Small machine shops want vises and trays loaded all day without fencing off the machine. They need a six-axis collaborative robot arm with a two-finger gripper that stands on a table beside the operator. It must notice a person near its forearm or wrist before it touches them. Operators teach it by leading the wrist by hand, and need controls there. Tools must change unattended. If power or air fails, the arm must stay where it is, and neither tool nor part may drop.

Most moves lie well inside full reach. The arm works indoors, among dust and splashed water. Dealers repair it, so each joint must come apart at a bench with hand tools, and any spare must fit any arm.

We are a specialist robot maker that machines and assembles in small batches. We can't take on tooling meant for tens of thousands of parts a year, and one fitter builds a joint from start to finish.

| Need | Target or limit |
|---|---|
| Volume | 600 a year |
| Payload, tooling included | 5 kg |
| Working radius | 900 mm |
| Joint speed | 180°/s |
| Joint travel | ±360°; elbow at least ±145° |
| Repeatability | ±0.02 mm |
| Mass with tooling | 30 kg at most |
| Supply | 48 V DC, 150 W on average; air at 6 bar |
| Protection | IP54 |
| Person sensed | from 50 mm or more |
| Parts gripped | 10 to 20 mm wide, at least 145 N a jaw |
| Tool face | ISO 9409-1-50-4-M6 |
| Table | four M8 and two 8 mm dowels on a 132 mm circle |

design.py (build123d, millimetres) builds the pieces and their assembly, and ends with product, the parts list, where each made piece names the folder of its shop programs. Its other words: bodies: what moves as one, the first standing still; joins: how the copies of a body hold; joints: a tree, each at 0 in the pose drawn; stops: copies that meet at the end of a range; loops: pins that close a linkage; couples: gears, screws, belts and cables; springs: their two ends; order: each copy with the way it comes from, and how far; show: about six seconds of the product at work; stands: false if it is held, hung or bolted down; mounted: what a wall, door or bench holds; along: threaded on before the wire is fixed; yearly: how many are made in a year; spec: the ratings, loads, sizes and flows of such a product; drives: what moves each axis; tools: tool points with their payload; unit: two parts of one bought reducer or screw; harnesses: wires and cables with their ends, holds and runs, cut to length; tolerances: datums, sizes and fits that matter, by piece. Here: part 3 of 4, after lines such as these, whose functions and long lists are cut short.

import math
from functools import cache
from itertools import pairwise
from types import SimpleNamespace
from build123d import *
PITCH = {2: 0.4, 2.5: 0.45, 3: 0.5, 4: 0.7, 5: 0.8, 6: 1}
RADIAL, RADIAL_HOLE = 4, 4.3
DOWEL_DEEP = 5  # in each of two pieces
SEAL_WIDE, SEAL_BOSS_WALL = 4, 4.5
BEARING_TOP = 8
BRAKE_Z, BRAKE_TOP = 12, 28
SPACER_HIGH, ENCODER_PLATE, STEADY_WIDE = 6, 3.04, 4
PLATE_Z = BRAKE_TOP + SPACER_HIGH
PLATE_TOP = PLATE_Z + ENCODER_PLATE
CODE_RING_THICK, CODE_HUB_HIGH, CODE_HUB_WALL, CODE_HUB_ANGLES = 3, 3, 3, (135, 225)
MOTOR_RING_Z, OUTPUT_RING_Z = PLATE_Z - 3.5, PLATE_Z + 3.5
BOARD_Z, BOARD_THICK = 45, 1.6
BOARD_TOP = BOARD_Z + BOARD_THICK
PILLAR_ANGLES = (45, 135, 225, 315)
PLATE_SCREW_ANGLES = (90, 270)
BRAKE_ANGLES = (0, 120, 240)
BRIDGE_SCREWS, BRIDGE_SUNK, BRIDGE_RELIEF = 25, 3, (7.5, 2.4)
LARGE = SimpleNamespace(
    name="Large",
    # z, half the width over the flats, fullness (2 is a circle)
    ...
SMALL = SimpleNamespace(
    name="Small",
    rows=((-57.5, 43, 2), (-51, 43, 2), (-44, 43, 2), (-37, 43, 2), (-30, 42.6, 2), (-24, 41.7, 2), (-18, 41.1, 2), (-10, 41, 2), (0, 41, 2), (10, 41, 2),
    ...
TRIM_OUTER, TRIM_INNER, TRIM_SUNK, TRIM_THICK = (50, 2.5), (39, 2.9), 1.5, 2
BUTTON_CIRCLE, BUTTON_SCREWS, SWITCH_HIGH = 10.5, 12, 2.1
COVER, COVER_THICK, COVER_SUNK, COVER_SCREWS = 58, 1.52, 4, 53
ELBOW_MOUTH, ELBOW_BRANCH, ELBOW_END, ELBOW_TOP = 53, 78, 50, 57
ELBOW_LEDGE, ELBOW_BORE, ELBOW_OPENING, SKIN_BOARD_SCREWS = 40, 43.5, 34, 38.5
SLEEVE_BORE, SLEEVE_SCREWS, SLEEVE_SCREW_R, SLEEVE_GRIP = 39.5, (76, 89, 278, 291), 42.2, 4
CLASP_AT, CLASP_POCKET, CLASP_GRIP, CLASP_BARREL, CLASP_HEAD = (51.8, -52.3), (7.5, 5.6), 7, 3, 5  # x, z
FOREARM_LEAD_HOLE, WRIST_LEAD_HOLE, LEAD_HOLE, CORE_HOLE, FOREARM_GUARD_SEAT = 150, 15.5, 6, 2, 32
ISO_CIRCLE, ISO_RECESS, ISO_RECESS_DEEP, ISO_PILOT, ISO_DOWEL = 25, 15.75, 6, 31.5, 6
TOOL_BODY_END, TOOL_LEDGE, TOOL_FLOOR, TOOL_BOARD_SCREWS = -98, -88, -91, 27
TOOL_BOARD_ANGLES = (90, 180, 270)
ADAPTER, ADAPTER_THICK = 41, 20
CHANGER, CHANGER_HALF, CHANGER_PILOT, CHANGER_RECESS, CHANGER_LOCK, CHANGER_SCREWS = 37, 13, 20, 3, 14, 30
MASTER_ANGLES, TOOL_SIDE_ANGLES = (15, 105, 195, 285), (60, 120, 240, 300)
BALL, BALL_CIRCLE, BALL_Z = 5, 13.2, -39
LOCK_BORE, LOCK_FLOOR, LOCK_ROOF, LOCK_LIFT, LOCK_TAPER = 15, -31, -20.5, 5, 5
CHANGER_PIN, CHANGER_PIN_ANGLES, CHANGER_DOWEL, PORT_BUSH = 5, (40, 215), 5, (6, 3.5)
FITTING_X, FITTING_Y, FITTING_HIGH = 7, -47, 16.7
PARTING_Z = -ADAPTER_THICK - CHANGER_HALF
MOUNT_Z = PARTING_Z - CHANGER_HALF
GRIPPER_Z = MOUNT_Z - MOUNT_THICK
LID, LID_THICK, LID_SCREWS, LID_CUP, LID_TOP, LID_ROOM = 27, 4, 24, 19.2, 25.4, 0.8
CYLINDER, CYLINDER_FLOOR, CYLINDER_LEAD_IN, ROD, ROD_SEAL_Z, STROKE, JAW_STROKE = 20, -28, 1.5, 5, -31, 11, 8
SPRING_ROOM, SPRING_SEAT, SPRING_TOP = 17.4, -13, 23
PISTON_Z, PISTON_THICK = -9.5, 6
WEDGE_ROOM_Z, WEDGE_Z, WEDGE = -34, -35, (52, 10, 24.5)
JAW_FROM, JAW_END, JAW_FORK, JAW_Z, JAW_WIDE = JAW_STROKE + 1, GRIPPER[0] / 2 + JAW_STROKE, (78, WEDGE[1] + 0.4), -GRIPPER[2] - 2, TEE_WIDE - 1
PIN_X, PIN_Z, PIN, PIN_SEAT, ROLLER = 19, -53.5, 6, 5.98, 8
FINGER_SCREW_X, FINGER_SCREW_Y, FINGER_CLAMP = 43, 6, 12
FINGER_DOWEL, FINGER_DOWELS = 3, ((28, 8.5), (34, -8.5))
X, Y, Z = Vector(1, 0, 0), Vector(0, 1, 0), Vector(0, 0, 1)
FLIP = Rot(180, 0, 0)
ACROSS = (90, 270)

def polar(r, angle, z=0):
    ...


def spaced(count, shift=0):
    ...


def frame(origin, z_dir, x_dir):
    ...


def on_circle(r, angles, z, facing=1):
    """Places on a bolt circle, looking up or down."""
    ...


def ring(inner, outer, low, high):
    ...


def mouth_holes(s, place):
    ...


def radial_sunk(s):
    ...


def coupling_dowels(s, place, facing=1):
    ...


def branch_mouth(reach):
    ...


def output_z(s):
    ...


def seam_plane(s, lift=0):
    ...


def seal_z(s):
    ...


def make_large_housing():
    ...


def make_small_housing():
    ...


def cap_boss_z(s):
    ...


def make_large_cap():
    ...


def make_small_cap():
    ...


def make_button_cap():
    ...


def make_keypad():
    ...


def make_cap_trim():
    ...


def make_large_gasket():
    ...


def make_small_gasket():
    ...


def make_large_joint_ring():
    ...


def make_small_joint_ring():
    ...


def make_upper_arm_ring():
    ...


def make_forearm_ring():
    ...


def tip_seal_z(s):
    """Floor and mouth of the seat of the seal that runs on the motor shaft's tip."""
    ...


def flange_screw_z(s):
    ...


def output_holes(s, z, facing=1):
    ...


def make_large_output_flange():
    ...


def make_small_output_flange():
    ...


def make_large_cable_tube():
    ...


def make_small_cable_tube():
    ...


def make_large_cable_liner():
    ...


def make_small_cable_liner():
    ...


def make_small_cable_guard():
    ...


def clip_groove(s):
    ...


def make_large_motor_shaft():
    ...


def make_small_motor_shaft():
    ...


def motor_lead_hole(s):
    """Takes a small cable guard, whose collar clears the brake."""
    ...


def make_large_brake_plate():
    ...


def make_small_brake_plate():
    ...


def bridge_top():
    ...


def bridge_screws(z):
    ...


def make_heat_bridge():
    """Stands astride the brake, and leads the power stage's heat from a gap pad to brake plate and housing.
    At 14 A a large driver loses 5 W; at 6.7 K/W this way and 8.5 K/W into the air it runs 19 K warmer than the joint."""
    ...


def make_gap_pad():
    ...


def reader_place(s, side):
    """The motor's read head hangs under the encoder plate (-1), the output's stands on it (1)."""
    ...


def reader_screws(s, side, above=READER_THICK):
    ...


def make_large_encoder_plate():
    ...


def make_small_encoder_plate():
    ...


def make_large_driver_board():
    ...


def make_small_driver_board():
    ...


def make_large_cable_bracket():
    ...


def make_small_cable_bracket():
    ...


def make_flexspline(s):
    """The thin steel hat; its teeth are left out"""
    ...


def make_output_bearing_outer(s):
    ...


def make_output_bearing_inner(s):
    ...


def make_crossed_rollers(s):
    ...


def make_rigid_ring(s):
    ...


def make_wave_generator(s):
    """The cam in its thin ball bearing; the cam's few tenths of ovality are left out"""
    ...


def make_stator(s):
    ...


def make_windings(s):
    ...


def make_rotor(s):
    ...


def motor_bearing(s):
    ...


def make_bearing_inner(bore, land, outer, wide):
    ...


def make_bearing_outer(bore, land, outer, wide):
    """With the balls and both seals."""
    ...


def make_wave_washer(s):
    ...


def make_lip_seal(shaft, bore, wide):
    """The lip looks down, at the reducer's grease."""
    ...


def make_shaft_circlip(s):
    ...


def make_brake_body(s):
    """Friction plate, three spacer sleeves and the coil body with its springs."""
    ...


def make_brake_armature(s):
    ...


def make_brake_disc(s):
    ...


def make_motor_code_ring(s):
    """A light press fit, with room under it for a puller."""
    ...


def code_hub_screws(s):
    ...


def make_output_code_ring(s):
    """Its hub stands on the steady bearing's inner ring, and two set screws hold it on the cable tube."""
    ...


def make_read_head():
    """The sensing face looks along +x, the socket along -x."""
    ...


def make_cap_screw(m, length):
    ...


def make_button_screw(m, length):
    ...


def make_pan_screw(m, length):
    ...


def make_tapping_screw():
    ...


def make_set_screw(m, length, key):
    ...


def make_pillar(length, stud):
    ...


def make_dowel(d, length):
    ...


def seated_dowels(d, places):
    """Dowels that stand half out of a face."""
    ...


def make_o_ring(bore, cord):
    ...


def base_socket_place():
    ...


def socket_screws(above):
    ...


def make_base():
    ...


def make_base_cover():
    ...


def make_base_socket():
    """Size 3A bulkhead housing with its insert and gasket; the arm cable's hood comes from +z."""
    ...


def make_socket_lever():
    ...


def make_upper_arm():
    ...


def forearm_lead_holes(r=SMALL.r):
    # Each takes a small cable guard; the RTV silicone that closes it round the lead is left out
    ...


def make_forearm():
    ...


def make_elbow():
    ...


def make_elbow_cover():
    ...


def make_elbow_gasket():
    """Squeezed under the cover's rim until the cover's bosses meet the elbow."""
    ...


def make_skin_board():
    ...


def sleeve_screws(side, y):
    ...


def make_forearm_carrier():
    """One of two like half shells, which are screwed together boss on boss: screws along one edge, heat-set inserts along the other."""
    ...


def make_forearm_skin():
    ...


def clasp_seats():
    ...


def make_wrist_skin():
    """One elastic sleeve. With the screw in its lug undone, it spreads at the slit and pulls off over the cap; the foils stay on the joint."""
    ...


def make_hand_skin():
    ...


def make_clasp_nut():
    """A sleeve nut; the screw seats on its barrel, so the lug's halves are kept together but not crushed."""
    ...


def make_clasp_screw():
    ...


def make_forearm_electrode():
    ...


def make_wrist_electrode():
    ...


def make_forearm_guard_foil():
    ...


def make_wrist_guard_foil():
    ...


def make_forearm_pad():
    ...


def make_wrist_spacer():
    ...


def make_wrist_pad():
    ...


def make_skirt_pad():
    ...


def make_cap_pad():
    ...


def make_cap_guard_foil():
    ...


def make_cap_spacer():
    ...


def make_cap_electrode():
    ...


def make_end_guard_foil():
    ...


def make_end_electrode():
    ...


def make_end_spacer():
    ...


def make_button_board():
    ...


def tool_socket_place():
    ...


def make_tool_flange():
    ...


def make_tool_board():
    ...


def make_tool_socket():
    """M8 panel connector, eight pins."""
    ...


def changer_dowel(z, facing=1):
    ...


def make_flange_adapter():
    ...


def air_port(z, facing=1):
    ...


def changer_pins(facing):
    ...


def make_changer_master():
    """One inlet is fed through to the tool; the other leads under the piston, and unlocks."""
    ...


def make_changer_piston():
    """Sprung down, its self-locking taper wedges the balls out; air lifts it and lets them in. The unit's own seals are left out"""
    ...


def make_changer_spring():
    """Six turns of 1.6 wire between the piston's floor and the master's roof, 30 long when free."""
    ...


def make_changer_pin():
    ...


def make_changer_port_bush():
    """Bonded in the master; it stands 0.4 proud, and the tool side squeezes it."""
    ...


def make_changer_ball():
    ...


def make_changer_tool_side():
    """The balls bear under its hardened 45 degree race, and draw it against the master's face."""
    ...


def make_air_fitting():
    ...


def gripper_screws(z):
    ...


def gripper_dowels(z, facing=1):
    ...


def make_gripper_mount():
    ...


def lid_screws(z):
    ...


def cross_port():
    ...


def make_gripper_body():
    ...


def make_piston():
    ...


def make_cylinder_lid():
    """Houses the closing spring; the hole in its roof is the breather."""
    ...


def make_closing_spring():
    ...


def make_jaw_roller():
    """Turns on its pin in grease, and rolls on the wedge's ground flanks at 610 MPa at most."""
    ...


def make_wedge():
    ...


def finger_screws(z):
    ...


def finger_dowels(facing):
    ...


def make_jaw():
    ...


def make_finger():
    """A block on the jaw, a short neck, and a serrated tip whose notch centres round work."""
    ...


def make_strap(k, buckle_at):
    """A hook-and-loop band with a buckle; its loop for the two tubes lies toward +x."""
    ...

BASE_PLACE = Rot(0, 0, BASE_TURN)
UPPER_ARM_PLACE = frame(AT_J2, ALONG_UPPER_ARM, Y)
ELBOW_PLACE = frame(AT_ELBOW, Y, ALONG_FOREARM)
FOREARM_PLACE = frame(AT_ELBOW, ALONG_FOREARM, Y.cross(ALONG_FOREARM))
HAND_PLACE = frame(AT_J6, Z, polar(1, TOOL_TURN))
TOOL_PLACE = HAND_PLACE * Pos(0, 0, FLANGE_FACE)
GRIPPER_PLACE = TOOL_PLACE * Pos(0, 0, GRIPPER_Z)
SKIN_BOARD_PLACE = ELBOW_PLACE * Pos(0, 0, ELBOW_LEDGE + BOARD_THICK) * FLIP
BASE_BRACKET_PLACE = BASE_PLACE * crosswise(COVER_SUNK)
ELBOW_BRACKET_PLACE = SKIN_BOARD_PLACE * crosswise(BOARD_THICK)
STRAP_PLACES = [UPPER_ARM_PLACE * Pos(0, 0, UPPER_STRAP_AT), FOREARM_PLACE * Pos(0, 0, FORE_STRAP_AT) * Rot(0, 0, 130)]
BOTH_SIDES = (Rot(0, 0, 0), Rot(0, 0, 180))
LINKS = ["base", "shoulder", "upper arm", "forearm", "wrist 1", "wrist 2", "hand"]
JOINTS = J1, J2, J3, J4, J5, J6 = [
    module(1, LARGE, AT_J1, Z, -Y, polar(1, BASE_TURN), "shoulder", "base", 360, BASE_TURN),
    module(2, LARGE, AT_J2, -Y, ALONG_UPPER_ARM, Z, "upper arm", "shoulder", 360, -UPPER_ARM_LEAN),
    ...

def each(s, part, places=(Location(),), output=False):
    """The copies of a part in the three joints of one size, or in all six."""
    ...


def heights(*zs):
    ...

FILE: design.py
def bearing_places(s):
    return heights(s.floor - s.bearing_wide, BEARING_TOP - s.bearing_wide)


def gear_screws(s):
    return on_circle(s.gear_circle, spaced(s.gear_count, 0.5), s.seat - s.brim - s.outer_ring, -1)


def flange_screws(s):
    return output_holes(s, flange_screw_z(s), -1)


def radial_screws(s, mouths):
    return [p * Pos(0, 0, -radial_sunk(s)) * make_cap_screw(RADIAL, s.radial_long) for mouth in mouths for p in mouth_holes(s, mouth)]


# The mouths of each size: first those on the three joints' outputs, then those on the long link
LARGE_MOUTHS = [j.output * Pos(0, 0, output_z(LARGE)) for j in JOINTS[:3]] + [j.place * branch_mouth(LARGE.mouth) for j in (J2, J3)]
SMALL_MOUTHS = [j.output * Pos(0, 0, output_z(SMALL)) for j in JOINTS[3:]] + [ELBOW_PLACE * branch_mouth(ELBOW_BRANCH), J4.place * branch_mouth(SMALL.mouth)]

if __name__ == "__main__":
    assembly = Compound(children=[
        BASE_PLACE * make_base(),  # Base-1
        BASE_PLACE * Pos(0, 0, COVER_SUNK - COVER_THICK) * make_base_cover(),  # Base cover-1
        *[BASE_PLACE * p * make_button_screw(3, 6) for p in on_circle(COVER_SCREWS, spaced(4), COVER_SUNK - COVER_THICK, -1)],  # Base cover screw
        BASE_PLACE * base_socket_place() * make_base_socket(),  # Base socket-1
        BASE_PLACE * base_socket_place() * make_socket_lever(),  # Socket lever-1
        *[BASE_PLACE * p * make_cap_screw(3, 8) for p in socket_screws(3)],  # Socket screw
        *each(LARGE, make_large_housing()),  # Large housing
        *each(LARGE, make_stator(LARGE)),  # Large stator
        *each(LARGE, make_windings(LARGE)),  # Large windings
        *each(LARGE, make_rotor(LARGE)),  # Large rotor
        *each(LARGE, make_large_motor_shaft()),  # Large motor shaft
        *each(LARGE, make_bearing_outer(*motor_bearing(LARGE)), bearing_places),  # Large bearing outer ring
        *each(LARGE, make_bearing_inner(*motor_bearing(LARGE)), bearing_places),  # Large bearing inner ring
        *each(LARGE, make_wave_washer(LARGE), heights(BEARING_TOP)),  # Large wave washer
        *each(LARGE, make_lip_seal(LARGE.shaft, LARGE.seal, SEAL_WIDE), heights(seal_z(LARGE))),  # Large shaft seal
        *each(LARGE, make_large_brake_plate()),  # Large brake plate
        *each(LARGE, make_brake_body(LARGE)),  # Large brake body
        *each(LARGE, make_brake_armature(LARGE)),  # Large brake armature
        *each(LARGE, make_brake_disc(LARGE)),  # Large brake disc
        *each(LARGE, make_large_encoder_plate(), heights(PLATE_Z)),  # Large encoder plate
        *each(LARGE, make_bearing_outer(*LARGE.steady, STEADY_WIDE), heights(PLATE_Z)),  # Large steady bearing outer ring
        *each(LARGE, make_bearing_inner(*LARGE.steady, STEADY_WIDE), heights(PLATE_Z)),  # Large steady bearing inner ring
        *each(LARGE, make_motor_code_ring(LARGE), heights(MOTOR_RING_Z)),  # Large motor encoder ring
        *each(LARGE, make_output_code_ring(LARGE)),  # Large output encoder ring
        *each(LARGE, make_flexspline(LARGE)),  # Large flexspline
        *each(LARGE, make_wave_generator(LARGE)),  # Large wave generator
        *each(LARGE, make_rigid_ring(LARGE), output=True),  # Large rigid ring
        *each(LARGE, make_output_bearing_outer(LARGE)),  # Large output bearing outer ring
        *each(LARGE, make_crossed_rollers(LARGE)),  # Large crossed rollers
        *each(LARGE, make_output_bearing_inner(LARGE), output=True),  # Large output bearing inner ring
        *each(LARGE, make_shaft_circlip(LARGE), heights(clip_groove(LARGE)[0] + 0.05)),  # Large shaft circlip
        *each(LARGE, make_cap_screw(LARGE.m, LARGE.screw_long), gear_screws),  # Large reducer screw
        *each(LARGE, make_large_output_flange(), output=True),  # Large output flange
        *each(LARGE, make_cap_screw(LARGE.m, LARGE.flange_screw), flange_screws, True),  # Large flange screw
        *each(LARGE, make_large_cable_tube(), output=True),  # Large cable tube
        *each(LARGE, make_lip_seal(*LARGE.tip_seal), [Pos(0, 0, tip_seal_z(LARGE)[1]) * FLIP]),  # Large tip seal
        *each(LARGE, make_large_cable_liner(), output=True),  # Large cable liner
        *each(LARGE, make_heat_bridge()),  # Heat bridge
        *each(LARGE, make_cap_screw(3, 35), bridge_screws(bridge_top() - BRIDGE_SUNK)),  # Heat bridge screw
        *each(LARGE, make_gap_pad()),  # Gap pad
        *each(LARGE, make_large_driver_board(), heights(BOARD_Z)),  # Large driver board
        *each(LARGE, make_large_cable_bracket(), heights(BOARD_TOP)),  # Large cable bracket
        *each(LARGE, make_pillar(LARGE.pillar_high, 6), on_circle(LARGE.pillar, PILLAR_ANGLES, BOARD_TOP)),  # Large cap pillar
        *each(LARGE, make_large_gasket(), [seam_plane(LARGE).location]),  # Large gasket
        *radial_screws(LARGE, LARGE_MOUTHS),  # Large radial screw
        *seated_dowels(LARGE.dowel, [p for mouth in LARGE_MOUTHS for p in coupling_dowels(LARGE, mouth)]),  # Large coupling dowel
        *each(SMALL, make_small_housing()),  # Small housing
        *each(SMALL, make_stator(SMALL)),  # Small stator
        *each(SMALL, make_windings(SMALL)),  # Small windings
        *each(SMALL, make_rotor(SMALL)),  # Small rotor
        *each(SMALL, make_small_motor_shaft()),  # Small motor shaft
        *each(SMALL, make_bearing_outer(*motor_bearing(SMALL)), bearing_places),  # Small bearing outer ring
        *each(SMALL, make_bearing_inner(*motor_bearing(SMALL)), bearing_places),  # Small bearing inner ring
        *each(SMALL, make_wave_washer(SMALL), heights(BEARING_TOP)),  # Small wave washer
        *each(SMALL, make_lip_seal(SMALL.shaft, SMALL.seal, SEAL_WIDE), heights(seal_z(SMALL))),  # Small shaft seal
        *each(SMALL, make_small_brake_plate()),  # Small brake plate
        *each(SMALL, make_brake_body(SMALL)),  # Small brake body
        *each(SMALL, make_brake_armature(SMALL)),  # Small brake armature
        *each(SMALL, make_brake_disc(SMALL)),  # Small brake disc
        *each(SMALL, make_small_encoder_plate(), heights(PLATE_Z)),  # Small encoder plate
        *each(SMALL, make_bearing_outer(*SMALL.steady, STEADY_WIDE), heights(PLATE_Z)),  # Small steady bearing outer ring
        *each(SMALL, make_bearing_inner(*SMALL.steady, STEADY_WIDE), heights(PLATE_Z)),  # Small steady bearing inner ring
        *each(SMALL, make_motor_code_ring(SMALL), heights(MOTOR_RING_Z)),  # Small motor encoder ring
        *each(SMALL, make_output_code_ring(SMALL)),  # Small output encoder ring
        *each(SMALL, make_flexspline(SMALL)),  # Small flexspline
        *each(SMALL, make_wave_generator(SMALL)),  # Small wave generator
        *each(SMALL, make_rigid_ring(SMALL), output=True),  # Small rigid ring
        *each(SMALL, make_output_bearing_outer(SMALL)),  # Small output bearing outer ring
        *each(SMALL, make_crossed_rollers(SMALL)),  # Small crossed rollers
        *each(SMALL, make_output_bearing_inner(SMALL), output=True),  # Small output bearing inner ring
        *each(SMALL, make_shaft_circlip(SMALL), heights(clip_groove(SMALL)[0] + 0.05)),  # Small shaft circlip
        *each(SMALL, make_cap_screw(SMALL.m, SMALL.screw_long), gear_screws),  # Small reducer screw
        *each(SMALL, make_small_output_flange(), output=True),  # Small output flange
        *each(SMALL, make_cap_screw(SMALL.m, SMALL.flange_screw), flange_screws, True),  # Small flange screw
        *each(SMALL, make_small_cable_tube(), output=True),  # Small cable tube
        *each(SMALL, make_lip_seal(*SMALL.tip_seal), [Pos(0, 0, tip_seal_z(SMALL)[1]) * FLIP]),  # Small tip seal
        *each(SMALL, make_small_cable_liner(), output=True),  # Small cable liner
        *each(None, make_small_cable_guard(), motor_lead_hole),  # Small cable guard
        *[FOREARM_PLACE * p * make_small_cable_guard() for p in forearm_lead_holes(FOREARM_GUARD_SEAT)],  # Small cable guard
        *each(SMALL, make_small_driver_board(), heights(BOARD_Z)),  # Small driver board
        *each(SMALL, make_small_cable_bracket(), heights(BOARD_TOP)),  # Small cable bracket
        *[place * make_small_cable_bracket() for place in (BASE_BRACKET_PLACE, ELBOW_BRACKET_PLACE)],  # Small cable bracket
        *each(SMALL, make_pillar(SMALL.pillar_high, 6), on_circle(SMALL.pillar, PILLAR_ANGLES, BOARD_TOP)),  # Small cap pillar
        *each(SMALL, make_small_gasket(), [seam_plane(SMALL).location]),  # Small gasket
        *radial_screws(SMALL, SMALL_MOUTHS),  # Small radial screw
        *seated_dowels(SMALL.dowel, [p for mouth in SMALL_MOUTHS for p in coupling_dowels(SMALL, mouth)]),  # Small coupling dowel
        *each(None, make_cap_screw(3, 12), lambda s: on_circle(s.pillar, PLATE_SCREW_ANGLES, BRAKE_Z)),  # Brake plate screw
        *each(None, ring(1.6, 3, 0, SPACER_HIGH), lambda s: on_circle(s.brake, BRAKE_ANGLES, BRAKE_TOP)),  # Encoder spacer
        *each(None, make_cap_screw(3, 30), lambda s: on_circle(s.brake, BRAKE_ANGLES, PLATE_TOP)),  # Brake screw
        *each(None, make_set_screw(2, CODE_HUB_WALL, 0.9), code_hub_screws),  # Encoder set screw
        *each(None, make_read_head(), lambda s: [reader_place(s, -1)]),  # Motor read head
        *each(None, make_read_head(), lambda s: [reader_place(s, 1)]),  # Output read head
        *each(None, make_pan_screw(2, 6), lambda s: reader_screws(s, -1) + reader_screws(s, 1)),  # Read head screw
        *each(None, make_pillar(BOARD_Z - BRAKE_Z, 12), lambda s: on_circle(s.pillar, PILLAR_ANGLES, BRAKE_Z)),  # Board pillar
        *each(LARGE, make_large_cap()),  # Large cap
        *[j.place * make_small_cap() for j in (J4, J5)],  # Small cap
        J6.place * make_button_cap(),  # Button cap-1
        J6.place * Pos(0, 0, SMALL.top) * make_button_board(),  # Button board-1
        *[J6.place * p * make_tapping_screw() for p in on_circle(BUTTON_SCREWS, (45, 225), SMALL.top + BOARD_THICK)],  # Button board screw
        J6.place * make_keypad(),  # Keypad-1
        *each(None, make_button_screw(3, 6), lambda s: on_circle(s.pillar, PILLAR_ANGLES, cap_boss_z(s) + 2)),  # Cap screw
        *each(LARGE, make_cap_trim(), heights(LARGE.top - TRIM_SUNK)),  # Cap trim
        ELBOW_PLACE * Pos(0, 0, ELBOW_TOP - TRIM_SUNK) * make_cap_trim(),  # Cap trim-4
        *[mouth * make_large_joint_ring() for mouth in LARGE_MOUTHS[:3]],  # Large joint ring
        *[mouth * make_upper_arm_ring() for mouth in LARGE_MOUTHS[3:]],  # Upper arm ring
        *[mouth * make_small_joint_ring() for mouth in SMALL_MOUTHS[:3]],  # Small joint ring
        *[mouth * make_forearm_ring() for mouth in SMALL_MOUTHS[3:]],  # Forearm ring
        UPPER_ARM_PLACE * make_upper_arm(),  # Upper arm-1
        ELBOW_PLACE * make_elbow(),  # Elbow-1
        SKIN_BOARD_PLACE * make_skin_board(),  # Skin board-1
        *[SKIN_BOARD_PLACE * p * make_button_screw(3, 8) for p in on_circle(SKIN_BOARD_SCREWS, ACROSS, 0, -1)],  # Skin board screw
        ELBOW_PLACE * Pos(0, 0, ELBOW_END) * make_elbow_gasket(),  # Elbow gasket-1
        ELBOW_PLACE * make_elbow_cover(),  # Elbow cover-1
        *[ELBOW_PLACE * p * make_button_screw(3, 8) for p in on_circle(LARGE.pillar, PILLAR_ANGLES, ELBOW_END + 3)],  # Elbow cover screw
        FOREARM_PLACE * make_forearm(),  # Forearm-1
        *[FOREARM_PLACE * side * Rot(0, 0, 90) * make_forearm_pad() for side in BOTH_SIDES],  # Forearm pad
        *[FOREARM_PLACE * side * Rot(0, 0, 90) * make_forearm_electrode() for side in BOTH_SIDES],  # Forearm electrode
        *[FOREARM_PLACE * side * Rot(0, 0, 90) * make_forearm_guard_foil() for side in BOTH_SIDES],  # Forearm guard foil
        *[FOREARM_PLACE * side * make_forearm_carrier() for side in BOTH_SIDES],  # Forearm carrier
        *[FOREARM_PLACE * side * make_forearm_skin() for side in BOTH_SIDES],  # Forearm skin
        *[FOREARM_PLACE * side * p * ring(1, 1.5, -4, 0) for side in BOTH_SIDES for p in sleeve_screws(-1, 0)],  # Skin insert
        *[FOREARM_PLACE * side * p * make_cap_screw(2, 8) for side in BOTH_SIDES for p in sleeve_screws(1, SLEEVE_GRIP)],  # Skin screw
        *each(SMALL, make_wrist_pad(), [Rot(0, 0, 180)]),  # Wrist pad
        *each(SMALL, make_wrist_guard_foil(), [Rot(0, 0, 180)]),  # Wrist guard foil
        *each(SMALL, make_wrist_spacer(), [Rot(0, 0, 180)]),  # Wrist spacer
        *each(SMALL, make_wrist_electrode(), [Rot(0, 0, 180)]),  # Wrist electrode

        *each(SMALL, make_skirt_pad(), [Rot(0, 0, 180)]),  # Skirt pad
        *each(SMALL, make_cap_pad()),  # Cap pad
        *each(SMALL, make_cap_guard_foil()),  # Cap guard foil
        *each(SMALL, make_cap_spacer()),  # Cap spacer
        *each(SMALL, make_cap_electrode()),  # Cap electrode
        *each(SMALL, make_end_guard_foil()),  # End guard foil
        *each(SMALL, make_end_spacer()),  # End spacer
        *each(SMALL, make_end_electrode()),  # End electrode
        *[j.place * make_wrist_skin() for j in (J4, J5)],  # Wrist skin
        J6.place * make_hand_skin(),  # Hand skin-1
        *each(SMALL, make_clasp_screw(), clasp_seats()[:1]),  # Clasp screw
        *each(SMALL, make_clasp_nut(), clasp_seats()[1:]),  # Clasp nut
        HAND_PLACE * make_tool_flange(),  # Tool flange-1
        HAND_PLACE * Pos(0, 0, TOOL_LEDGE) * make_tool_board(),  # Tool board-1
        *[HAND_PLACE * p * make_cap_screw(2.5, 6) for p in on_circle(TOOL_BOARD_SCREWS, TOOL_BOARD_ANGLES, TOOL_LEDGE + BOARD_THICK)],  # Tool board screw
        HAND_PLACE * tool_socket_place() * make_tool_socket(),  # Tool socket-1
        TOOL_PLACE * make_flange_adapter(),  # Flange adapter-1
        TOOL_PLACE * Pos(ISO_CIRCLE, 0, -6) * make_dowel(ISO_DOWEL, 12),  # Flange dowel-1
        *[TOOL_PLACE * p * make_cap_screw(6, 20) for p in on_circle(ISO_CIRCLE, spaced(4, 0.5), 9 - ADAPTER_THICK, -1)],  # Adapter screw
        TOOL_PLACE * make_changer_master(),  # Changer master-1
        TOOL_PLACE * make_changer_piston(),  # Changer piston-1
        TOOL_PLACE * Pos(0, 0, BALL_Z) * make_changer_spring(),  # Changer spring-1
        *[TOOL_PLACE * p * make_changer_ball() for p in on_circle(BALL_CIRCLE, spaced(6), BALL_Z)],  # Changer ball
        *[TOOL_PLACE * p * make_changer_pin() for p in changer_pins(-1)],  # Changer pin
        *[TOOL_PLACE * p * make_changer_port_bush() for p in air_port(PARTING_Z, -1)],  # Changer port bush
        *seated_dowels(CHANGER_DOWEL, [TOOL_PLACE * p for z in (-ADAPTER_THICK, MOUNT_Z) for p in changer_dowel(z)]),  # Changer dowel
        TOOL_PLACE * make_changer_tool_side(),  # Changer tool side-1
        *[TOOL_PLACE * p * make_cap_screw(4, 16) for p in on_circle(CHANGER_SCREWS, MASTER_ANGLES, PARTING_Z + 5, -1)],  # Changer screw
        *[TOOL_PLACE * p * make_cap_screw(4, 16) for p in on_circle(CHANGER_SCREWS, TOOL_SIDE_ANGLES, PARTING_Z - 5)],  # Changer screw
        *[TOOL_PLACE * Pos(side * FITTING_X, FITTING_Y, -ADAPTER_THICK) * make_air_fitting() for side in (1, -1)],  # Air fitting
        *[TOOL_PLACE * p * make_o_ring(3, 1.5) for z in (MOUNT_Z, GRIPPER_Z) for p in air_port(z + 0.6)],  # Port seal
        TOOL_PLACE * make_gripper_mount(),  # Gripper mount-1
        *[TOOL_PLACE * p * make_cap_screw(5, 20) for p in gripper_screws(MOUNT_Z - 16)],  # Gripper screw
        *seated_dowels(4, [GRIPPER_PLACE * p for p in gripper_dowels(0)]),  # Gripper dowel
        GRIPPER_PLACE * make_gripper_body(),  # Gripper body-1
        *[GRIPPER_PLACE * p * make_set_screw(4, 4, 2) for p in cross_port()],  # Port plug
        GRIPPER_PLACE * Pos(0, 0, ROD_SEAL_Z) * make_o_ring(9.5, 1.5),  # Rod seal-1
        GRIPPER_PLACE * make_piston(),  # Piston-1
        GRIPPER_PLACE * Pos(0, 0, PISTON_Z - PISTON_THICK / 2) * make_o_ring(37, 1.5),  # Piston seal-1
        GRIPPER_PLACE * make_cylinder_lid(),  # Cylinder lid-1
        GRIPPER_PLACE * Pos(0, 0, SPRING_SEAT) * make_closing_spring(),  # Closing spring-1
        *[GRIPPER_PLACE * p * make_cap_screw(3, 12) for p in lid_screws(LID_THICK)],  # Lid screw
        GRIPPER_PLACE * make_wedge(),  # Wedge-1
        GRIPPER_PLACE * Pos(0, 0, WEDGE_Z - 17) * FLIP * make_cap_screw(4, 25),  # Wedge screw-1
        *[GRIPPER_PLACE * side * make_jaw() for side in BOTH_SIDES],  # Jaw
        *[GRIPPER_PLACE * side * frame((PIN_X, -12, PIN_Z), Y, X) * make_dowel(PIN, 24) for side in BOTH_SIDES],  # Jaw pin
        *[GRIPPER_PLACE * side * frame((PIN_X, -WEDGE[1] / 2, PIN_Z), Y, X) * make_jaw_roller() for side in BOTH_SIDES],  # Jaw roller
        *seated_dowels(FINGER_DOWEL, [GRIPPER_PLACE * side * p for side in BOTH_SIDES for p in finger_dowels(1)]),  # Finger dowel
        *[GRIPPER_PLACE * side * make_finger() for side in BOTH_SIDES],  # Finger
        *[GRIPPER_PLACE * side * p * make_cap_screw(5, 20) for side in BOTH_SIDES for p in finger_screws(JAW_Z - FINGER_CLAMP)],  # Finger screw
        STRAP_PLACES[0] * make_strap(0, 110),  # Upper arm strap-1
        STRAP_PLACES[1] * make_strap(1, 130),  # Forearm strap-1
    ])


# ================================================================ product data
def point(place, x=0, y=0, z=0):
    return [round(v, 3) for v in (place * Pos(x, y, z)).position]


def way(place, x=0, y=0, z=1):
    return [round(v, 6) for v in (place * Pos(x, y, z)).position - place.position]


def copies(piece, count, skip=0):
    return [f"{piece}-{skip + k + 1}" for k in range(count)]


def own(j, piece, count=1):
    """A joint's copies of a piece: one of its size (named in small letters) or one that all six share."""
    if piece[0].islower():
        return copies(f"{j.s.name} {piece}", count, (j.number - 1) % 3 * count)
    return copies(piece, count, (j.number - 1) * count)


def one(j, *pieces):
    return [own(j, piece)[0] for piece in pieces]


def made(material, finish, *names, **more):
    return {name: {"folder": name.lower().replace(" ", "_"), "material": material, "finish": finish, **more} for name in names}


def bought(name, material, finish, grams, **more):
    return {"bought": name, "material": material, "finish": finish, "grams": grams, **more}


def thread(m, start, end, male=False, pitch=None):
    return {"male": male, "d": m, "pitch": pitch or PITCH[m], "from": list(start), "to": list(end)}


def pillar(length, stud):
    return bought(f"brass hexagon pillar M3, {length:g} long, stud {stud}, 5.5 across flats", "brass", "brass", 0.22 * length,
                  threads=[thread(3, (0, 0, 0), (0, 0, -stud), True), thread(3, (0, 0, length), (0, 0, length - 7))])


def lip_seal(shaft, bore, wide, grams):
    return bought(f"rotary shaft seal {2 * shaft:g} x {2 * bore:g} x {wide}, nbr", "rubber NBR", "black rubber", grams)


def joint_pieces(s, reducer, motor, brake, bearing, steady, washer, grams):
    circlip = f"shaft circlip DIN 471 {2 * s.shaft_end:g} x {s.clip[1]:g}"
    output_threads = [thread(s.m, polar(s.output_circle, a, s.rigid_z), polar(s.output_circle, a, s.rigid_z + 3 * s.m)) for a in spaced(s.radial_count)]
    hub_threads = [thread(2, point(p), point(p, 0, 0, -CODE_HUB_WALL)) for p in code_hub_screws(s)]
    g = iter(grams)
    pieces = {
        "flexspline": bought(reducer, "alloy steel", "bright steel", next(g)),
        "wave generator": bought(reducer, "alloy steel", "bright steel", next(g)),
        "rigid ring": bought(reducer, "ductile iron", "grey steel", next(g)),
        "output bearing outer ring": bought(reducer, "bearing steel", "ground steel", next(g)),
        "output bearing inner ring": bought(reducer, "bearing steel", "ground steel", next(g), threads=output_threads),
        "crossed rollers": bought(reducer, "bearing steel", "chrome", next(g)),
        "stator": bought(motor, "laminated silicon steel", "steel", next(g)),
        "windings": bought(motor, "copper, potted", "copper", next(g)),
        "rotor": bought(motor, "steel ring with neodymium magnets", "nickel", next(g)),
        "brake body": bought(brake, "steel", "blackened steel", next(g)),
        "brake armature": bought(brake, "steel", "zinc steel", next(g)),
        "brake disc": bought(brake, "steel with friction lining", "#6b5a45 paint", next(g)),
        "bearing outer ring": bought(bearing, "bearing steel", "ground steel", next(g)),
        "bearing inner ring": bought(bearing, "bearing steel", "ground steel", next(g)),
        "motor encoder ring": bought(f"magnetic encoder ring {2 * s.code_ring}, incremental, bore ground to K5", "steel", "blackened steel", next(g)),
        "output encoder ring": bought(f"magnetic encoder ring {2 * s.code_ring}, absolute, on a set-screw hub", "steel", "blackened steel", next(g), threads=hub_threads),
        "steady bearing outer ring": bought(steady, "bearing steel", "ground steel", next(g)),
        "steady bearing inner ring": bought(steady, "bearing steel", "ground steel", next(g)),
        "shaft seal": lip_seal(s.shaft, s.seal, SEAL_WIDE, next(g)),
        "tip seal": lip_seal(*s.tip_seal, next(g)),
        "shaft circlip": bought(circlip, "spring steel", "blackened steel", next(g), flexible=True),
        "wave washer": bought(washer, "spring steel", "bright steel", next(g), flexible=True),
    }
    n = s.name
    return {
        **{f"{n} {name}": piece for name, piece in pieces.items()},
        **made("aluminium A356", GREY, f"{n} housing"),
        **made("alloy steel 42CrMo4", "bright steel", f"{n} motor shaft"),
        **made("aluminium 6061-T6", "aluminium", f"{n} brake plate", f"{n} output flange"),
        **made("stainless steel 304", "stainless steel", f"{n} cable tube"),
        **made("mild steel S235", "zinc steel", f"{n} encoder plate"),
        **made("PTFE", "white plastic", f"{n} cable liner", set=True),
        **made("FR4", "green", f"{n} driver board"),
        **made("PA6", "black plastic", f"{n} cable bracket", set=True),
        **made("foam", WHITE, f"{n} gasket"),
        **made("rubber NBR", BLUE, f"{n} joint ring"),
        f"{n} cap pillar": pillar(s.pillar_high, 6),
        f"{n} reducer screw": {"bought": f"ISO4762 M{s.m}x{s.screw_long}"},
        f"{n} flange screw": {"bought": f"ISO4762 M{s.m}x{s.flange_screw}"},
        f"{n} radial screw": {"bought": f"ISO4762 M{RADIAL}x{s.radial_long}"},
        f"{n} coupling dowel": {"bought": f"ISO2338 {s.dowel}x{2 * DOWEL_DEEP}"},
    }


GREY, WHITE, BLUE = "#a9aba8 paint", "#efeee6 plastic", "#1b3c94 plastic"
CHANGER_NAME = "robot tool changer size 11, 16 kg, spring-locked by six balls, unlocked by air at 6 bar, two locating pins, air feed-through"
SOCKET_NAME = "heavy-duty connector size 3A, bulkhead housing with latch lever, 8 pins, 48 V, 10 A a pin"
STANDARD = {
    "Base cover screw": "ISO7380 M3x6", "Socket screw": "ISO4762 M3x8", "Brake plate screw": "ISO4762 M3x12", "Brake screw": "ISO4762 M3x30",
    "Read head screw": "ISO7045 M2x6", "Cap screw": "ISO7380 M3x6", "Button board screw": "TAPPING 2.2x6.5", "Skin board screw": "ISO7380 M3x8",
    "Elbow cover screw": "ISO7380 M3x8", "Skin insert": "INSERT M2x4", "Skin screw": "ISO4762 M2x8", "Tool board screw": "ISO4762 M2.5x6",
    "Flange dowel": "ISO2338 6x12", "Adapter screw": "ISO4762 M6x20", "Changer screw": "ISO4762 M4x16", "Port seal": "ORING 3x1.5",
    "Gripper screw": "ISO4762 M5x20", "Gripper dowel": "ISO2338 4x10", "Port plug": "ISO4026 M4x4", "Rod seal": "ORING 9.5x1.5",
    "Piston seal": "ORING 37x1.5", "Lid screw": "ISO4762 M3x12", "Wedge screw": "ISO4762 M4x25", "Finger screw": "ISO4762 M5x20",
    "Finger dowel": "ISO2338 3x10", "Changer dowel": "ISO2338 5x10", "Encoder set screw": "ISO4026 M2x3", "Heat bridge screw": "ISO4762 M3x35",
}
PIECES = {
    **joint_pieces(LARGE, "strain wave reducer, hat type, size 25, 100 to 1, 140 N m lasting load, 87 N m at 2000 rpm, 204 N m peak, with crossed roller bearing",
                   "frameless torque motor 85 x 18, 48 V, 1.9 N m at 14 A, 5.3 N m peak, wound for 3100 rpm", "spring-applied hollow brake 2.4 N m, 48 V 8 W",
                   "thin section bearing 30 x 42 x 7, radial, 2.9 kN, sealed and greased (6806-2RS)", "thin section bearing 17 x 23 x 4, sealed (6703-2RS)",
                   "wave spring washer for bearing 6004, 41.6 x 35 x 0.5, 2 high when free, 75 N",
                   (130, 125, 175, 410, 390, 18, 227, 195, 155, 175, 35, 30, 15, 11, 24, 31, 2.5, 1.5, 4, 2, 2.7, 1.6)),
    **joint_pieces(SMALL, "strain wave reducer, hat type, size 17, 100 to 1, 24 N m rated, 54 N m peak, with crossed roller bearing",
                   "frameless torque motor 50 x 14, 48 V, 0.42 N m at 3.1 A, 1.3 N m peak, wound for 3100 rpm", "spring-applied hollow brake 0.5 N m, 48 V 5 W",
                   "BEARING 6803", "thin section bearing 10 x 15 x 4, sealed (6700-2RS)",
                   "wave spring washer for bearing 6000, 25.6 x 21.4 x 0.3, 1.5 high when free, 40 N",
                   (64, 43, 56, 190, 188, 7, 69, 43, 49, 75, 15, 10, 5, 3, 8, 12, 1.2, 0.7, 2, 1, 0.7, 0.4)),
    **made("aluminium A356", GREY, "Base", "Upper arm"),
    **made("aluminium A356", "#e4e3dc paint", "Elbow", "Forearm"),
    **made("aluminium 5052-H32", "aluminium", "Base cover"),
    **made("ABS", WHITE, "Large cap", "Small cap", "Button cap", "Cap trim", "Elbow cover"),
    **made("rubber NBR", "black rubber", "Small cable guard"),
    **made("rubber NBR", BLUE, "Upper arm ring", "Forearm ring"),
    **made("silicone", WHITE, "Elbow gasket", "Forearm skin", "Wrist skin", "Hand skin"),
    **made("silicone", "#8d9093 plastic", "Keypad"),
    **made("copper", "copper", *[f"{zone} {layer}" for zone in ("Forearm", "Wrist", "Cap", "End") for layer in ("electrode", "guard foil")], flexible=True),
    **made("PBT-GF30", WHITE, "Forearm carrier"),
    **made("spring steel", "bright steel", "Closing spring"),
    **made("FR4", "green", "Button board", "Skin board", "Tool board"),
    **made("aluminium 6061-T6", "aluminium", "Tool flange", "Gripper mount", "Cylinder lid", "Heat bridge"),
    **made("aluminium 6061-T6", "#27324f anodised aluminium", "Flange adapter"),
    **made("aluminium 7075-T6", "#8e918f anodised aluminium", "Gripper body"),
    **made("stainless steel 303", "stainless steel", "Piston"),
    **made("alloy steel 42CrMo4", "nickel", "Jaw"),
    **made("alloy steel 42CrMo4", "blackened steel", "Wedge"),
    **made("aluminium 7075-T6", "#8e918f anodised aluminium", "Finger"),
    **{name: {"bought": size} for name, size in STANDARD.items()},
    "Board pillar": pillar(BOARD_Z - BRAKE_Z, 12),
    "Encoder spacer": bought(f"spacer sleeve 3.2 x 6 x {SPACER_HIGH}, brass", "brass", "brass", 1),
    "Gap pad": bought("thermal gap pad 37 x 6 x 1.5, soft silicone, 6 W/m K, insulating, self-adhesive", "silicone", "#8fa3b8 plastic", 1),
    "Motor read head": bought("magnetic encoder read head, incremental ABZ, 5 V", "PBT", "black plastic", 2),
    "Output read head": bought("magnetic encoder read head, absolute 19 bit SSI, 5 V", "PBT", "black plastic", 2),
    "Base socket": bought(SOCKET_NAME, "zinc", "#55585a paint", 55),
    "Socket lever": bought(SOCKET_NAME, "steel", "blackened steel", 12),
    "Tool socket": bought("circular connector M8 A, 8 pins, panel, screw-in, 30 V, 1.5 A", "brass, nickel plated", "nickel", 4,
                          threads=[thread(8, (0, 0, 0), (0, 0, -7), True, 0.5)]),
    "Changer master": bought(f"{CHANGER_NAME}, robot side", "aluminium", "#22282f anodised aluminium", 165,
                             threads=[thread(5, (x, FITTING_Y, -ADAPTER_THICK), (x, FITTING_Y, -ADAPTER_THICK - 6)) for x in (FITTING_X, -FITTING_X)]),
    "Changer piston": bought(f"{CHANGER_NAME}, robot side", "hardened steel", "bright steel", 40),
    "Changer spring": bought(f"{CHANGER_NAME}, robot side", "spring steel", "bright steel", 3.5),
    "Changer ball": bought(f"{CHANGER_NAME}, robot side", "bearing steel", "chrome", 0.5),
    "Changer pin": bought(f"{CHANGER_NAME}, robot side", "hardened steel", "bright steel", 2.4),
    "Changer port bush": bought(f"{CHANGER_NAME}, robot side", "rubber NBR", "black rubber", 0.1),
    "Changer tool side": bought(f"{CHANGER_NAME}, tool side", "aluminium", "aluminium", 135),  # its race and pin bushes are hardened inserts
    "Jaw pin": bought("dowel pin ISO 8734 6 x 24, hardened to 60 HRC and ground", "hardened steel", "ground steel", 5.3),
    "Jaw roller": bought("plain cam roller 6 F7 x 8 x 10, hardened to 60 HRC and ground", "bearing steel", "ground steel", 1.7),
    "Air fitting": bought("push-in pneumatic fitting M5, 4 mm tube, straight, 10 bar", "brass", "nickel", 7.7, threads=[thread(5, (0, 0, 0), (0, 0, -4), True)]),
    "Forearm pad": bought("double-sided PE foam tape 154 x 1", "foam", "white plastic", 1.2),
    **{name: bought(f"double-sided PE foam tape {size}", "foam", "white plastic", grams) for name, size, grams in (
        ("Wrist pad", "40 x 2.5", 1.3), ("Skirt pad", "15 x 0.5", 0.1), ("Wrist spacer", "77 x 0.5", 0.5),
        ("Cap pad", "9 x 2", 0.4), ("Cap spacer", "46 x 0.5, die-cut", 0.3), ("End spacer", "72 x 0.5, die-cut", 0.1))},
    "Clasp nut": bought("sleeve nut M2, barrel 3 x 7, flat head 5, hexagon socket", "stainless steel", "blackened steel", 0.4,
                        threads=[thread(2, (0, 0, -CLASP_GRIP), (0, 0, -1))]),
    "Clasp screw": bought("wafer head screw M2 x 5, head 5, hexagon socket", "stainless steel", "blackened steel", 0.3, threads=[thread(2, (0, 0, 0), (0, 0, -5), True)]),
    "Upper arm strap": bought("hook-and-loop strap 21 x 330 with buckle and hose loop", "fabric", "black fabric", 9),
    "Forearm strap": bought("hook-and-loop strap 21 x 340 with buckle and hose loop", "fabric", "black fabric", 9),
}

CAPS = [*copies("Large cap", 3), *copies("Small cap", 2), "Button cap-1"]
WRIST_SKINS = [*copies("Wrist skin", 2), "Hand skin-1"]
BASE_BRACKET, ELBOW_BRACKET = copies("Small cable bracket", 2, 3)
FOREARM_GUARDS = copies("Small cable guard", 2, len(JOINTS))
FOREARM_LAYERS, WRIST_LAYERS = ("carrier", "electrode", "pad", "guard foil"), ("pad", "guard foil", "spacer", "electrode")
ZONES = {"Wrist": WRIST_LAYERS, "Cap": WRIST_LAYERS, "End": WRIST_LAYERS[1:]}
BODIES = {name: [] for name in LINKS}


def lead_guard(j):
    return f"Small cable guard-{j.number}"


def put(body, names, place=None, toward=(0, 0, 1), travel=60, **more):
    """A step of the order; the copies come in from the given side of a place, and belong to the body."""
    names = [names] if isinstance(names, str) else names
    for name, carrier in zip(names, [body] * len(names) if isinstance(body, str) else body):
        BODIES.setdefault(carrier, []).append(name)
    return {"put": names, **({"from": way(place, *toward), "travel": travel} if place else {}), **more}


def group(name, steps, place, toward, travel, **more):
    return [{"group": name, "steps": steps}, put((), f"@{name}", place, toward, travel, **more)]


BELOW, ABOVE, AHEAD, BEHIND, LEFT, RIGHT = (0, 0, -1), (0, 0, 1), (1, 0, 0), (-1, 0, 0), (0, 1, 0), (0, -1, 0)


def module_steps(j):
    s, p, fixed, output, rotor = j.s, j.place, j.housing_on, j.output_on, f"{j.name} rotor"
    front, rear = zip(own(j, "bearing outer ring", 2), own(j, "bearing inner ring", 2))
    reducer = one(j, "flexspline", "output bearing outer ring", "crossed rollers", "output bearing inner ring", "rigid ring", "wave generator")
    head_screws = own(j, "Read head screw", 4)
    cooling = [own(j, "Heat bridge"), own(j, "Heat bridge screw", 2), own(j, "Gap pad")] if s is LARGE else []
    return [
        put(fixed, own(j, "housing")),
        put([fixed, rotor], list(front), p, ABOVE, 100),
        put(fixed, one(j, "stator", "windings"), p, ABOVE, 100),
        *group(f"{j.name} shaft", [put(rotor, own(j, "motor shaft")), put(rotor, own(j, "rotor"), p)], p, ABOVE, 140),
        put([fixed, rotor], list(rear), p, ABOVE, 70),
        put(fixed, own(j, "wave washer"), p),
        put(fixed, own(j, "brake plate"), p, ABOVE, 70),
        put(fixed, own(j, "Brake plate screw", 2), p, ABOVE, 70),
        put(fixed, lead_guard(j), p, ABOVE, 70),
        put(fixed, own(j, "shaft seal"), p, BELOW),
        put([fixed] * 3 + [output] * 2 + [rotor], reducer, p, BELOW),
        put(fixed, own(j, "reducer screw", s.gear_count), p, BELOW),
        put(rotor, own(j, "shaft circlip"), p, BELOW, 20),
        put([fixed, fixed, rotor], one(j, "brake body", "brake armature", "brake disc"), p),
        put(rotor, own(j, "motor encoder ring"), p),  # pressed on while the shaft's bare tip can still stand on an anvil
        *group(f"{j.name} output", [put(output, own(j, "output flange")), put(output, own(j, "tip seal"), p),
                                    put(output, own(j, "cable tube"), p), put(output, own(j, "cable liner"), p, BELOW, 130)], p, BELOW, 130),
        put(output, own(j, "flange screw", s.radial_count), p, BELOW),
        put(fixed, own(j, "Encoder spacer", 3), p),
        *group(f"{j.name} encoder plate", [
            put(fixed, own(j, "encoder plate")),
            put([fixed, output], one(j, "steady bearing outer ring", "steady bearing inner ring"), p, ABOVE, 15),
            put(fixed, own(j, "Motor read head"), p, BELOW, 15),
            put(fixed, head_screws[:2], p, BELOW, 15),
        ], p, ABOVE, 60),
        put(fixed, own(j, "Brake screw", 3), p, ABOVE, 70),
        put(output, own(j, "output encoder ring"), p),
        *[put(output, name, p * place, ABOVE, 10) for name, place in zip(own(j, "Encoder set screw", 2), code_hub_screws(s))],
        put(fixed, own(j, "Output read head"), p),
        put(fixed, head_screws[2:], p),
        put(fixed, own(j, "Board pillar", 4), p, ABOVE, 70),
        *[put(fixed, names, p, ABOVE, 70) for names in cooling],
        *group(f"{j.name} driver", [put(fixed, own(j, "driver board")), put(fixed, own(j, "cable bracket"), p, ABOVE, 20)], p, ABOVE, 40),
        put(fixed, own(j, "cap pillar", 4), p),
    ]


def dowels(s, index, body):
    """The dowels of one mouth."""
    return put(body, copies(f"{s.name} coupling dowel", 2, 2 * index), (LARGE_MOUTHS if s is LARGE else SMALL_MOUTHS)[index], ABOVE, 10)


def coupling(s, index, body):
    """The radial screws of one mouth."""
    mouth = (LARGE_MOUTHS if s is LARGE else SMALL_MOUTHS)[index]
    names = copies(f"{s.name} radial screw", s.radial_count, index * s.radial_count)
    return [put(body, name, place, ABOVE, 18) for name, place in zip(names, mouth_holes(s, mouth))]


def cap_steps(j):
    body, p, name = j.housing_on, j.place, CAPS[j.number - 1]
    if j.s is SMALL:
        parts = [put(body, name), *[put(body, f"{zone} {layer}-{j.number - 3}", p) for layer in WRIST_LAYERS for zone in ("End", "Cap") if layer in ZONES[zone]]]
        if j is J6:
            parts += [put(body, "Button board-1", p), put(body, copies("Button board screw", 2), p), put(body, "Keypad-1", p)]
        lid = group(f"{j.name} cap", parts, p, ABOVE, 70)
    else:
        lid = [put(body, name, p, ABOVE, 70)]
    trim = [put(body, own(j, "Cap trim"), p, ABOVE, 10)] if j.s is LARGE else []
    return [put(body, own(j, "gasket"), p, ABOVE, 70), *lid, put(body, own(j, "Cap screw", 4), p, ABOVE, 30), *trim]


def skin_steps():
    steps = [put("forearm", guard, FOREARM_PLACE * side, LEFT, 30) for guard, side in zip(FOREARM_GUARDS, BOTH_SIDES)]
    for k, side in enumerate(BOTH_SIDES):
        half = [put("forearm", f"Forearm carrier-{k + 1}"), put("forearm", f"Forearm skin-{k + 1}", FOREARM_PLACE * side, LEFT),
                put("forearm", copies("Skin insert", 4, 4 * k), FOREARM_PLACE * side, RIGHT, 10),
                *[put("forearm", f"Forearm {layer}-{k + 1}", FOREARM_PLACE * side, RIGHT, 45) for layer in FOREARM_LAYERS[1:]]]
        steps += group(f"forearm skin {k + 1}", half, FOREARM_PLACE * side, LEFT, 50)
    return steps + [put("forearm", copies("Skin screw", 4, 4 * k), FOREARM_PLACE * side, LEFT, 35) for k, side in enumerate(BOTH_SIDES)]


def wrist_steps(j):
    """Electrodes, cap and skin of a wrist joint."""
    k, body = j.number - 3, j.housing_on
    return [put(body, f"Skirt pad-{k}", in_place="wound"), *[put(body, f"Wrist {layer}-{k}", in_place="wound") for layer in WRIST_LAYERS], *cap_steps(j),
            stretched(body, WRIST_SKINS[k - 1]), put(body, f"Clasp nut-{k}", j.place, RIGHT, 20), put(body, f"Clasp screw-{k}", j.place, LEFT, 20)]


def gripper_steps():
    p, seals = GRIPPER_PLACE, copies("Port seal", 2)
    wedge, jaws = [put("piston", "Wedge-1"), put(["jaw 1", "jaw 2"], copies("Jaw roller", 2), p, LEFT, 15)], []
    for k, side in enumerate(BOTH_SIDES):
        jaws += [put(f"jaw {k + 1}", f"Jaw-{k + 1}", p * side, AHEAD, 50), put(f"jaw {k + 1}", f"Jaw pin-{k + 1}", p * side, LEFT, 45)]
    return [
        put("hand", "Gripper body-1"),
        put("hand", "Port plug-1", p, AHEAD, 10),  # with thread sealant
        put("hand", "Rod seal-1", p),
        *group("piston", [put("piston", "Piston-1"), put("piston", "Piston seal-1", p, ABOVE, 10)], p, ABOVE, 45),
        *group("wedge", wedge, p, BELOW, 35),
        put("piston", "Wedge screw-1", p, BELOW, 45),
        *jaws,
        *[put(f"jaw {k + 1}", names, p, BELOW, 65) for k in (0, 1) for names in (copies("Finger dowel", 2, 2 * k), f"Finger-{k + 1}", copies("Finger screw", 2, 2 * k))],
        put("hand", "Closing spring-1", p),
        put("hand", "Cylinder lid-1", p),  # held down in an arbor press until its screws are in
        put("hand", copies("Lid screw", 4), p),
        put("hand", copies("Gripper dowel", 2), p, ABOVE, 10),
        put("hand", seals[1], p, ABOVE, 10),
        put("hand", "Gripper mount-1", p, ABOVE, 35),
        put("hand", copies("Gripper screw", 4), p),
        put("hand", [seals[0], "Changer dowel-2"], p, ABOVE, 10),
        put("hand", "Changer tool side-1", p, ABOVE, 20),
        put("hand", copies("Changer screw", 4, 4), p, ABOVE, 30),
    ]


def stretched(body, name):
    return put(body, name, in_place="opened")


BALLS = copies("Changer ball", 6)
UNLOCKED = {"Changer piston-1": way(TOOL_PLACE, 0, 0, LOCK_LIFT), **{ball: way(TOOL_PLACE, *polar(-2, a)) for ball, a in zip(BALLS, spaced(6))}}
SOCKET_PLACE = BASE_PLACE * base_socket_place()
ORDER = [
    put("base", "Base-1"), dowels(LARGE, 0, "base"),
    put("base", ["Base socket-1", "Socket lever-1"], SOCKET_PLACE, ABOVE, 25),
    put("base", copies("Socket screw", 2), SOCKET_PLACE, ABOVE, 40),
    *group("base cover", [put("base", "Base cover-1"), put("base", BASE_BRACKET, BASE_PLACE, ABOVE, 20)], BASE_PLACE, BELOW, 25),
    put("base", copies("Base cover screw", 4), BASE_PLACE, BELOW, 15),
    *group("J1", [*module_steps(J1), dowels(LARGE, 1, "shoulder")], J1.place, ABOVE, 30),
    *coupling(LARGE, 0, "base"), stretched("base", "Large joint ring-1"),
    *group("J2", [*module_steps(J2), dowels(LARGE, 3, "upper arm")], J2.place, ABOVE, 30),
    *coupling(LARGE, 1, "shoulder"), stretched("shoulder", "Large joint ring-2"),
    put("upper arm", "Upper arm-1", UPPER_ARM_PLACE, ABOVE, 30), *coupling(LARGE, 3, "upper arm"), stretched("upper arm", "Upper arm ring-1"),
    *group("J3", [*module_steps(J3), dowels(LARGE, 4, "upper arm")], J3.place, BEHIND, 30),
    *coupling(LARGE, 4, "upper arm"), stretched("upper arm", "Upper arm ring-2"),
    *group("forearm", [
        put("forearm", "Elbow-1"), dowels(LARGE, 2, "forearm"), dowels(SMALL, 3, "forearm"),
        put("forearm", "Forearm-1", FOREARM_PLACE, ABOVE, 30), *coupling(SMALL, 3, "forearm"), stretched("forearm", "Forearm ring-1"),
        *group("J4", [*module_steps(J4), dowels(SMALL, 4, "forearm")], J4.place, BEHIND, 30),
        *coupling(SMALL, 4, "forearm"), stretched("forearm", "Forearm ring-2"),
        *group("skin board", [put("forearm", "Skin board-1"), put("forearm", ELBOW_BRACKET, SKIN_BOARD_PLACE, ABOVE, 20)], ELBOW_PLACE, ABOVE, 40),
        put("forearm", copies("Skin board screw", 2), ELBOW_PLACE, ABOVE, 25),
        *skin_steps(),
    ], ELBOW_PLACE, ABOVE, 30), *coupling(LARGE, 2, "forearm"), stretched("forearm", "Large joint ring-3"),
    *group("J5", [*module_steps(J5), dowels(SMALL, 0, "wrist 1")], J5.place, BEHIND, 30),
    *coupling(SMALL, 0, "wrist 1"), stretched("wrist 1", "Small joint ring-1"),
    *group("J6", [*module_steps(J6), dowels(SMALL, 1, "wrist 2")], J6.place, BEHIND, 30),
    *coupling(SMALL, 1, "wrist 2"), stretched("wrist 2", "Small joint ring-2"),
    *group("tool flange", [
        put("hand", "Tool flange-1"), dowels(SMALL, 2, "hand"),
        put("hand", "Tool board-1", HAND_PLACE, ABOVE, 40),
        put("hand", copies("Tool board screw", 3), HAND_PLACE, ABOVE, 40),
        put("hand", "Tool socket-1", HAND_PLACE * tool_socket_place(), ABOVE, 15),
    ], HAND_PLACE, BELOW, 30), *coupling(SMALL, 2, "hand"), stretched("hand", "Small joint ring-3"),
    *[step for j in JOINTS[:3] for step in cap_steps(j)],
    put("forearm", "Elbow gasket-1", ELBOW_PLACE, ABOVE, 20),
    put("forearm", "Elbow cover-1", ELBOW_PLACE, ABOVE, 20),
    put("forearm", copies("Elbow cover screw", 4), ELBOW_PLACE, ABOVE, 20),
    put("forearm", "Cap trim-4", ELBOW_PLACE, ABOVE, 10),
    *[step for j in JOINTS[3:] for step in wrist_steps(j)],
    put("hand", "Flange dowel-1", TOOL_PLACE, BELOW, 15),
    put("hand", "Flange adapter-1", TOOL_PLACE, BELOW, 20),
    put("hand", copies("Adapter screw", 4), TOOL_PLACE, BELOW, 35),
    put("hand", "Changer dowel-1", TOOL_PLACE, BELOW, 15),
    *group("changer", [
        put("hand", ["Changer master-1", "Changer piston-1", "Changer spring-1", "Changer port bush-1", *copies("Changer pin", 2), *BALLS]),
        put("hand", copies("Air fitting", 2), TOOL_PLACE, ABOVE, 15),
    ], TOOL_PLACE, BELOW, 25),
    put("hand", copies("Changer screw", 4), TOOL_PLACE, BELOW, 35),
    *group("gripper", gripper_steps(), TOOL_PLACE, BELOW, 25, aside=UNLOCKED),
    put("upper arm", "Upper arm strap-1", in_place="wound"),
    put("forearm", "Forearm strap-1", in_place="wound"),
]


def module_joins(j):
    outer, inner = own(j, "bearing outer ring", 2), own(j, "bearing inner ring", 2)
    glued = [("stator", "housing"), ("rotor", "motor shaft"), ("steady bearing outer ring", "encoder plate"), ("gasket", "housing")]
    # The seals are sold 0.2 over their bores, and drawn at the bores' size
    pressed = [("shaft seal", "housing"), ("tip seal", "output flange"), ("cable tube", "output flange"), ("wave generator", "motor shaft"), ("motor encoder ring", "motor shaft")]
    return [
        *[[*one(j, *pair), "glue"] for pair in glued],
        *[[*one(j, *pair), "press"] for pair in pressed],
        [*one(j, "cable bracket", "driver board"), "stake"],
        [lead_guard(j), *one(j, "brake plate"), "press"],
        [outer[0], *one(j, "housing"), "glue"],
        *[[name, *one(j, "motor shaft"), "press"] for name in inner],
        [*one(j, "cable liner", "cable tube"), "stake"],
    ]


LARGE_NECKS = ("Base-1", "Large housing-1", "Elbow-1", "Large housing-2", "Large housing-3")
SMALL_NECKS = ("Small housing-2", "Small housing-3", "Tool flange-1", "Elbow-1", "Small housing-1")
RING_SEATS = {"Large joint ring": LARGE_NECKS[:3], "Upper arm ring": LARGE_NECKS[3:], "Small joint ring": SMALL_NECKS[:3], "Forearm ring": SMALL_NECKS[3:]}
JOINS = [
    *[join for j in JOINTS for join in module_joins(j)],
    *[[f"{piece}-{k + 1}", seat, "press"] for piece, seats in RING_SEATS.items() for k, seat in enumerate(seats)],
    # Thin double-sided tape, which seals the screw wells and peels off for service
    *[[trim, lid, "glue"] for trim, lid in zip(copies("Cap trim", 4), [*CAPS[:3], "Elbow cover-1"])],
    *[[dowel, seat, "press"] for s, necks in ((LARGE, LARGE_NECKS), (SMALL, SMALL_NECKS)) for k, seat in enumerate(necks) for dowel in copies(f"{s.name} coupling dowel", 2, 2 * k)],
    *[[f"Forearm skin-{k}", f"Forearm carrier-{k}", "overmould"] for k in (1, 2)],
    *[[f"Skin insert-{k + 1}", f"Forearm carrier-{k // 4 + 1}", "press"] for k in range(8)],
    *[[f"Forearm {a}-{k}", f"Forearm {b}-{k}", "glue"] for k in (1, 2) for a, b in pairwise(FOREARM_LAYERS)],
    *[[f"{zone} {a}-{k}", f"{zone} {b}-{k}", "glue"] for k in (1, 2, 3) for zone, layers in ZONES.items() for a, b in pairwise(layers)],
    *[[f"{a}-{k}", f"{b}-{k}", "glue"] for k in (1, 2, 3) for a, b in (("Wrist pad", "Small housing"), ("Skirt pad", "Small housing"), ("Skirt pad", "Wrist guard foil"))],
    *[[f"{layer}-{k + 1}", lid, "glue"] for k, lid in enumerate(CAPS[3:]) for layer in ("Cap pad", "End guard foil")],
    *[[f"End {layer}-{k}", f"Cap {layer}-{k}", "glue"] for k in (1, 2, 3) for layer in ("guard foil", "electrode")],
    *[[pad, bridge, "glue"] for pad, bridge in zip(copies("Gap pad", 3), copies("Heat bridge", 3))],
    *[[guard, "Forearm-1", "press"] for guard in FOREARM_GUARDS],
    [BASE_BRACKET, "Base cover-1", "stake"],
    [ELBOW_BRACKET, "Skin board-1", "stake"],
    ["Keypad-1", "Button cap-1", "press"],
    ["Upper arm strap-1", "Upper arm-1", "tie"],  # both straps are closed by hook and loop
    ["Forearm strap-1", "Forearm skin-1", "tie"],
    ["Flange dowel-1", "Flange adapter-1", "press"],
    *[[f"Gripper dowel-{k}", "Gripper body-1", "press"] for k in (1, 2)],
    *[[dowel, plate, "press"] for dowel, plate in zip(copies("Changer dowel", 2), ("Flange adapter-1", "Gripper mount-1"))],
    *[[f"Finger dowel-{k + 1}", f"Jaw-{k // 2 + 1}", "press"] for k in range(4)],
    *[[f"Jaw pin-{k}", f"Jaw-{k}", "press"] for k in (1, 2)],
]

# ================================================================ wiring
# Rails, all from the control cabinet by the base's socket, with the CAN pair:
#   +48V, 20 A peak and 6 A without end, feeds the motor bridges only; a slow 4 A fuse on the skin board guards the single AWG22 wires beyond it.
#   HOLD, 48 V 0.8 A, fused at 1.6 A, feeds the brake coils only; once a brake has lifted, its driver pulses it down to half voltage.
#   LOGIC, 48 V 0.6 A, fused at 1.6 A. From it each driver makes 12 V 0.3 A (gate drivers) and, by a second converter, 5 V 0.3 A (0.2 A for the encoders,
#   0.1 A for its 3.3 V logic); the skin board makes 5 V and 3.3 V, the tool board 24 V 0.5 A for the tool's socket.
# The stop button opens +48V and HOLD, so the bridges lose their supply and the brakes close whatever the processors do. The cabinet's chopper and its four
#   10 ohm resistors lie on the arm's side of the contactor and take what the motors return; a suppressor on each driver clips the spikes.
#   LOGIC stays on, so the encoders keep count; each driver keeps its joint's turn in FRAM, and the brake holds it there while the arm is off.
#   To free someone, the cabinet's hold-to-run key closes HOLD alone, and one brake at a time is lifted without drive power.
# The drivers limit the large motors to 14 A, 20 A peak (MR30 plug, 15 and 30 A), and the small ones to 2.5 A, 5 A peak (Micro-Fit, 5 A).
# The socket's metal housing earths the base through the arm cable's screen. The skin board's leads have slack to lift it out and unplug it.
# Bus: base socket, J1, J2, J3, skin board, J4, J5, J6, tool board, each harness through a hollow shaft or along a link, as loose high-flex PTFE wires
#   that are tied on both sides of each joint. They twist in the liner and on to the hub's tie, over 141 mm in a large joint and 129 in a small one:
#   2560 and 2800 degrees a metre at the ends of travel, of the 2990 that AWG22 bears. The CAN wires are a twisted pair, drawn side by side
# Each joint: motor on its driver's three half bridges (motor lead), brake on a low-side switch (brake lead), motor encoder on a timer's inputs,
#   output encoder on SSI (one lead each). A wrist joint's two electrodes, on housing and cap, and the keys go to its driver, the forearm's electrodes to the skin board;
#   the screen of each electrode's lead carries the guard.
# Air: two tubes at 6 bar run outside the arm from the cell's valves. One opens the gripper and one unlocks the changer; without air both stay shut.
#   A loop on the table gives the shoulder its swing above it, and the base about half a turn each way. While this outside line is fitted, the cell allows no whole turns.
BUS_PINS = {4: "LOGIC CANH GND CANL", 6: "+48V LOGIC CANH GND HOLD CANL", 8: "+48V +48V LOGIC CANH GND GND HOLD CANL"}
SLEEVED = {"keyed": "marked sleeves"}
THREADED = SLEEVED | {"fitted_in_place": True}
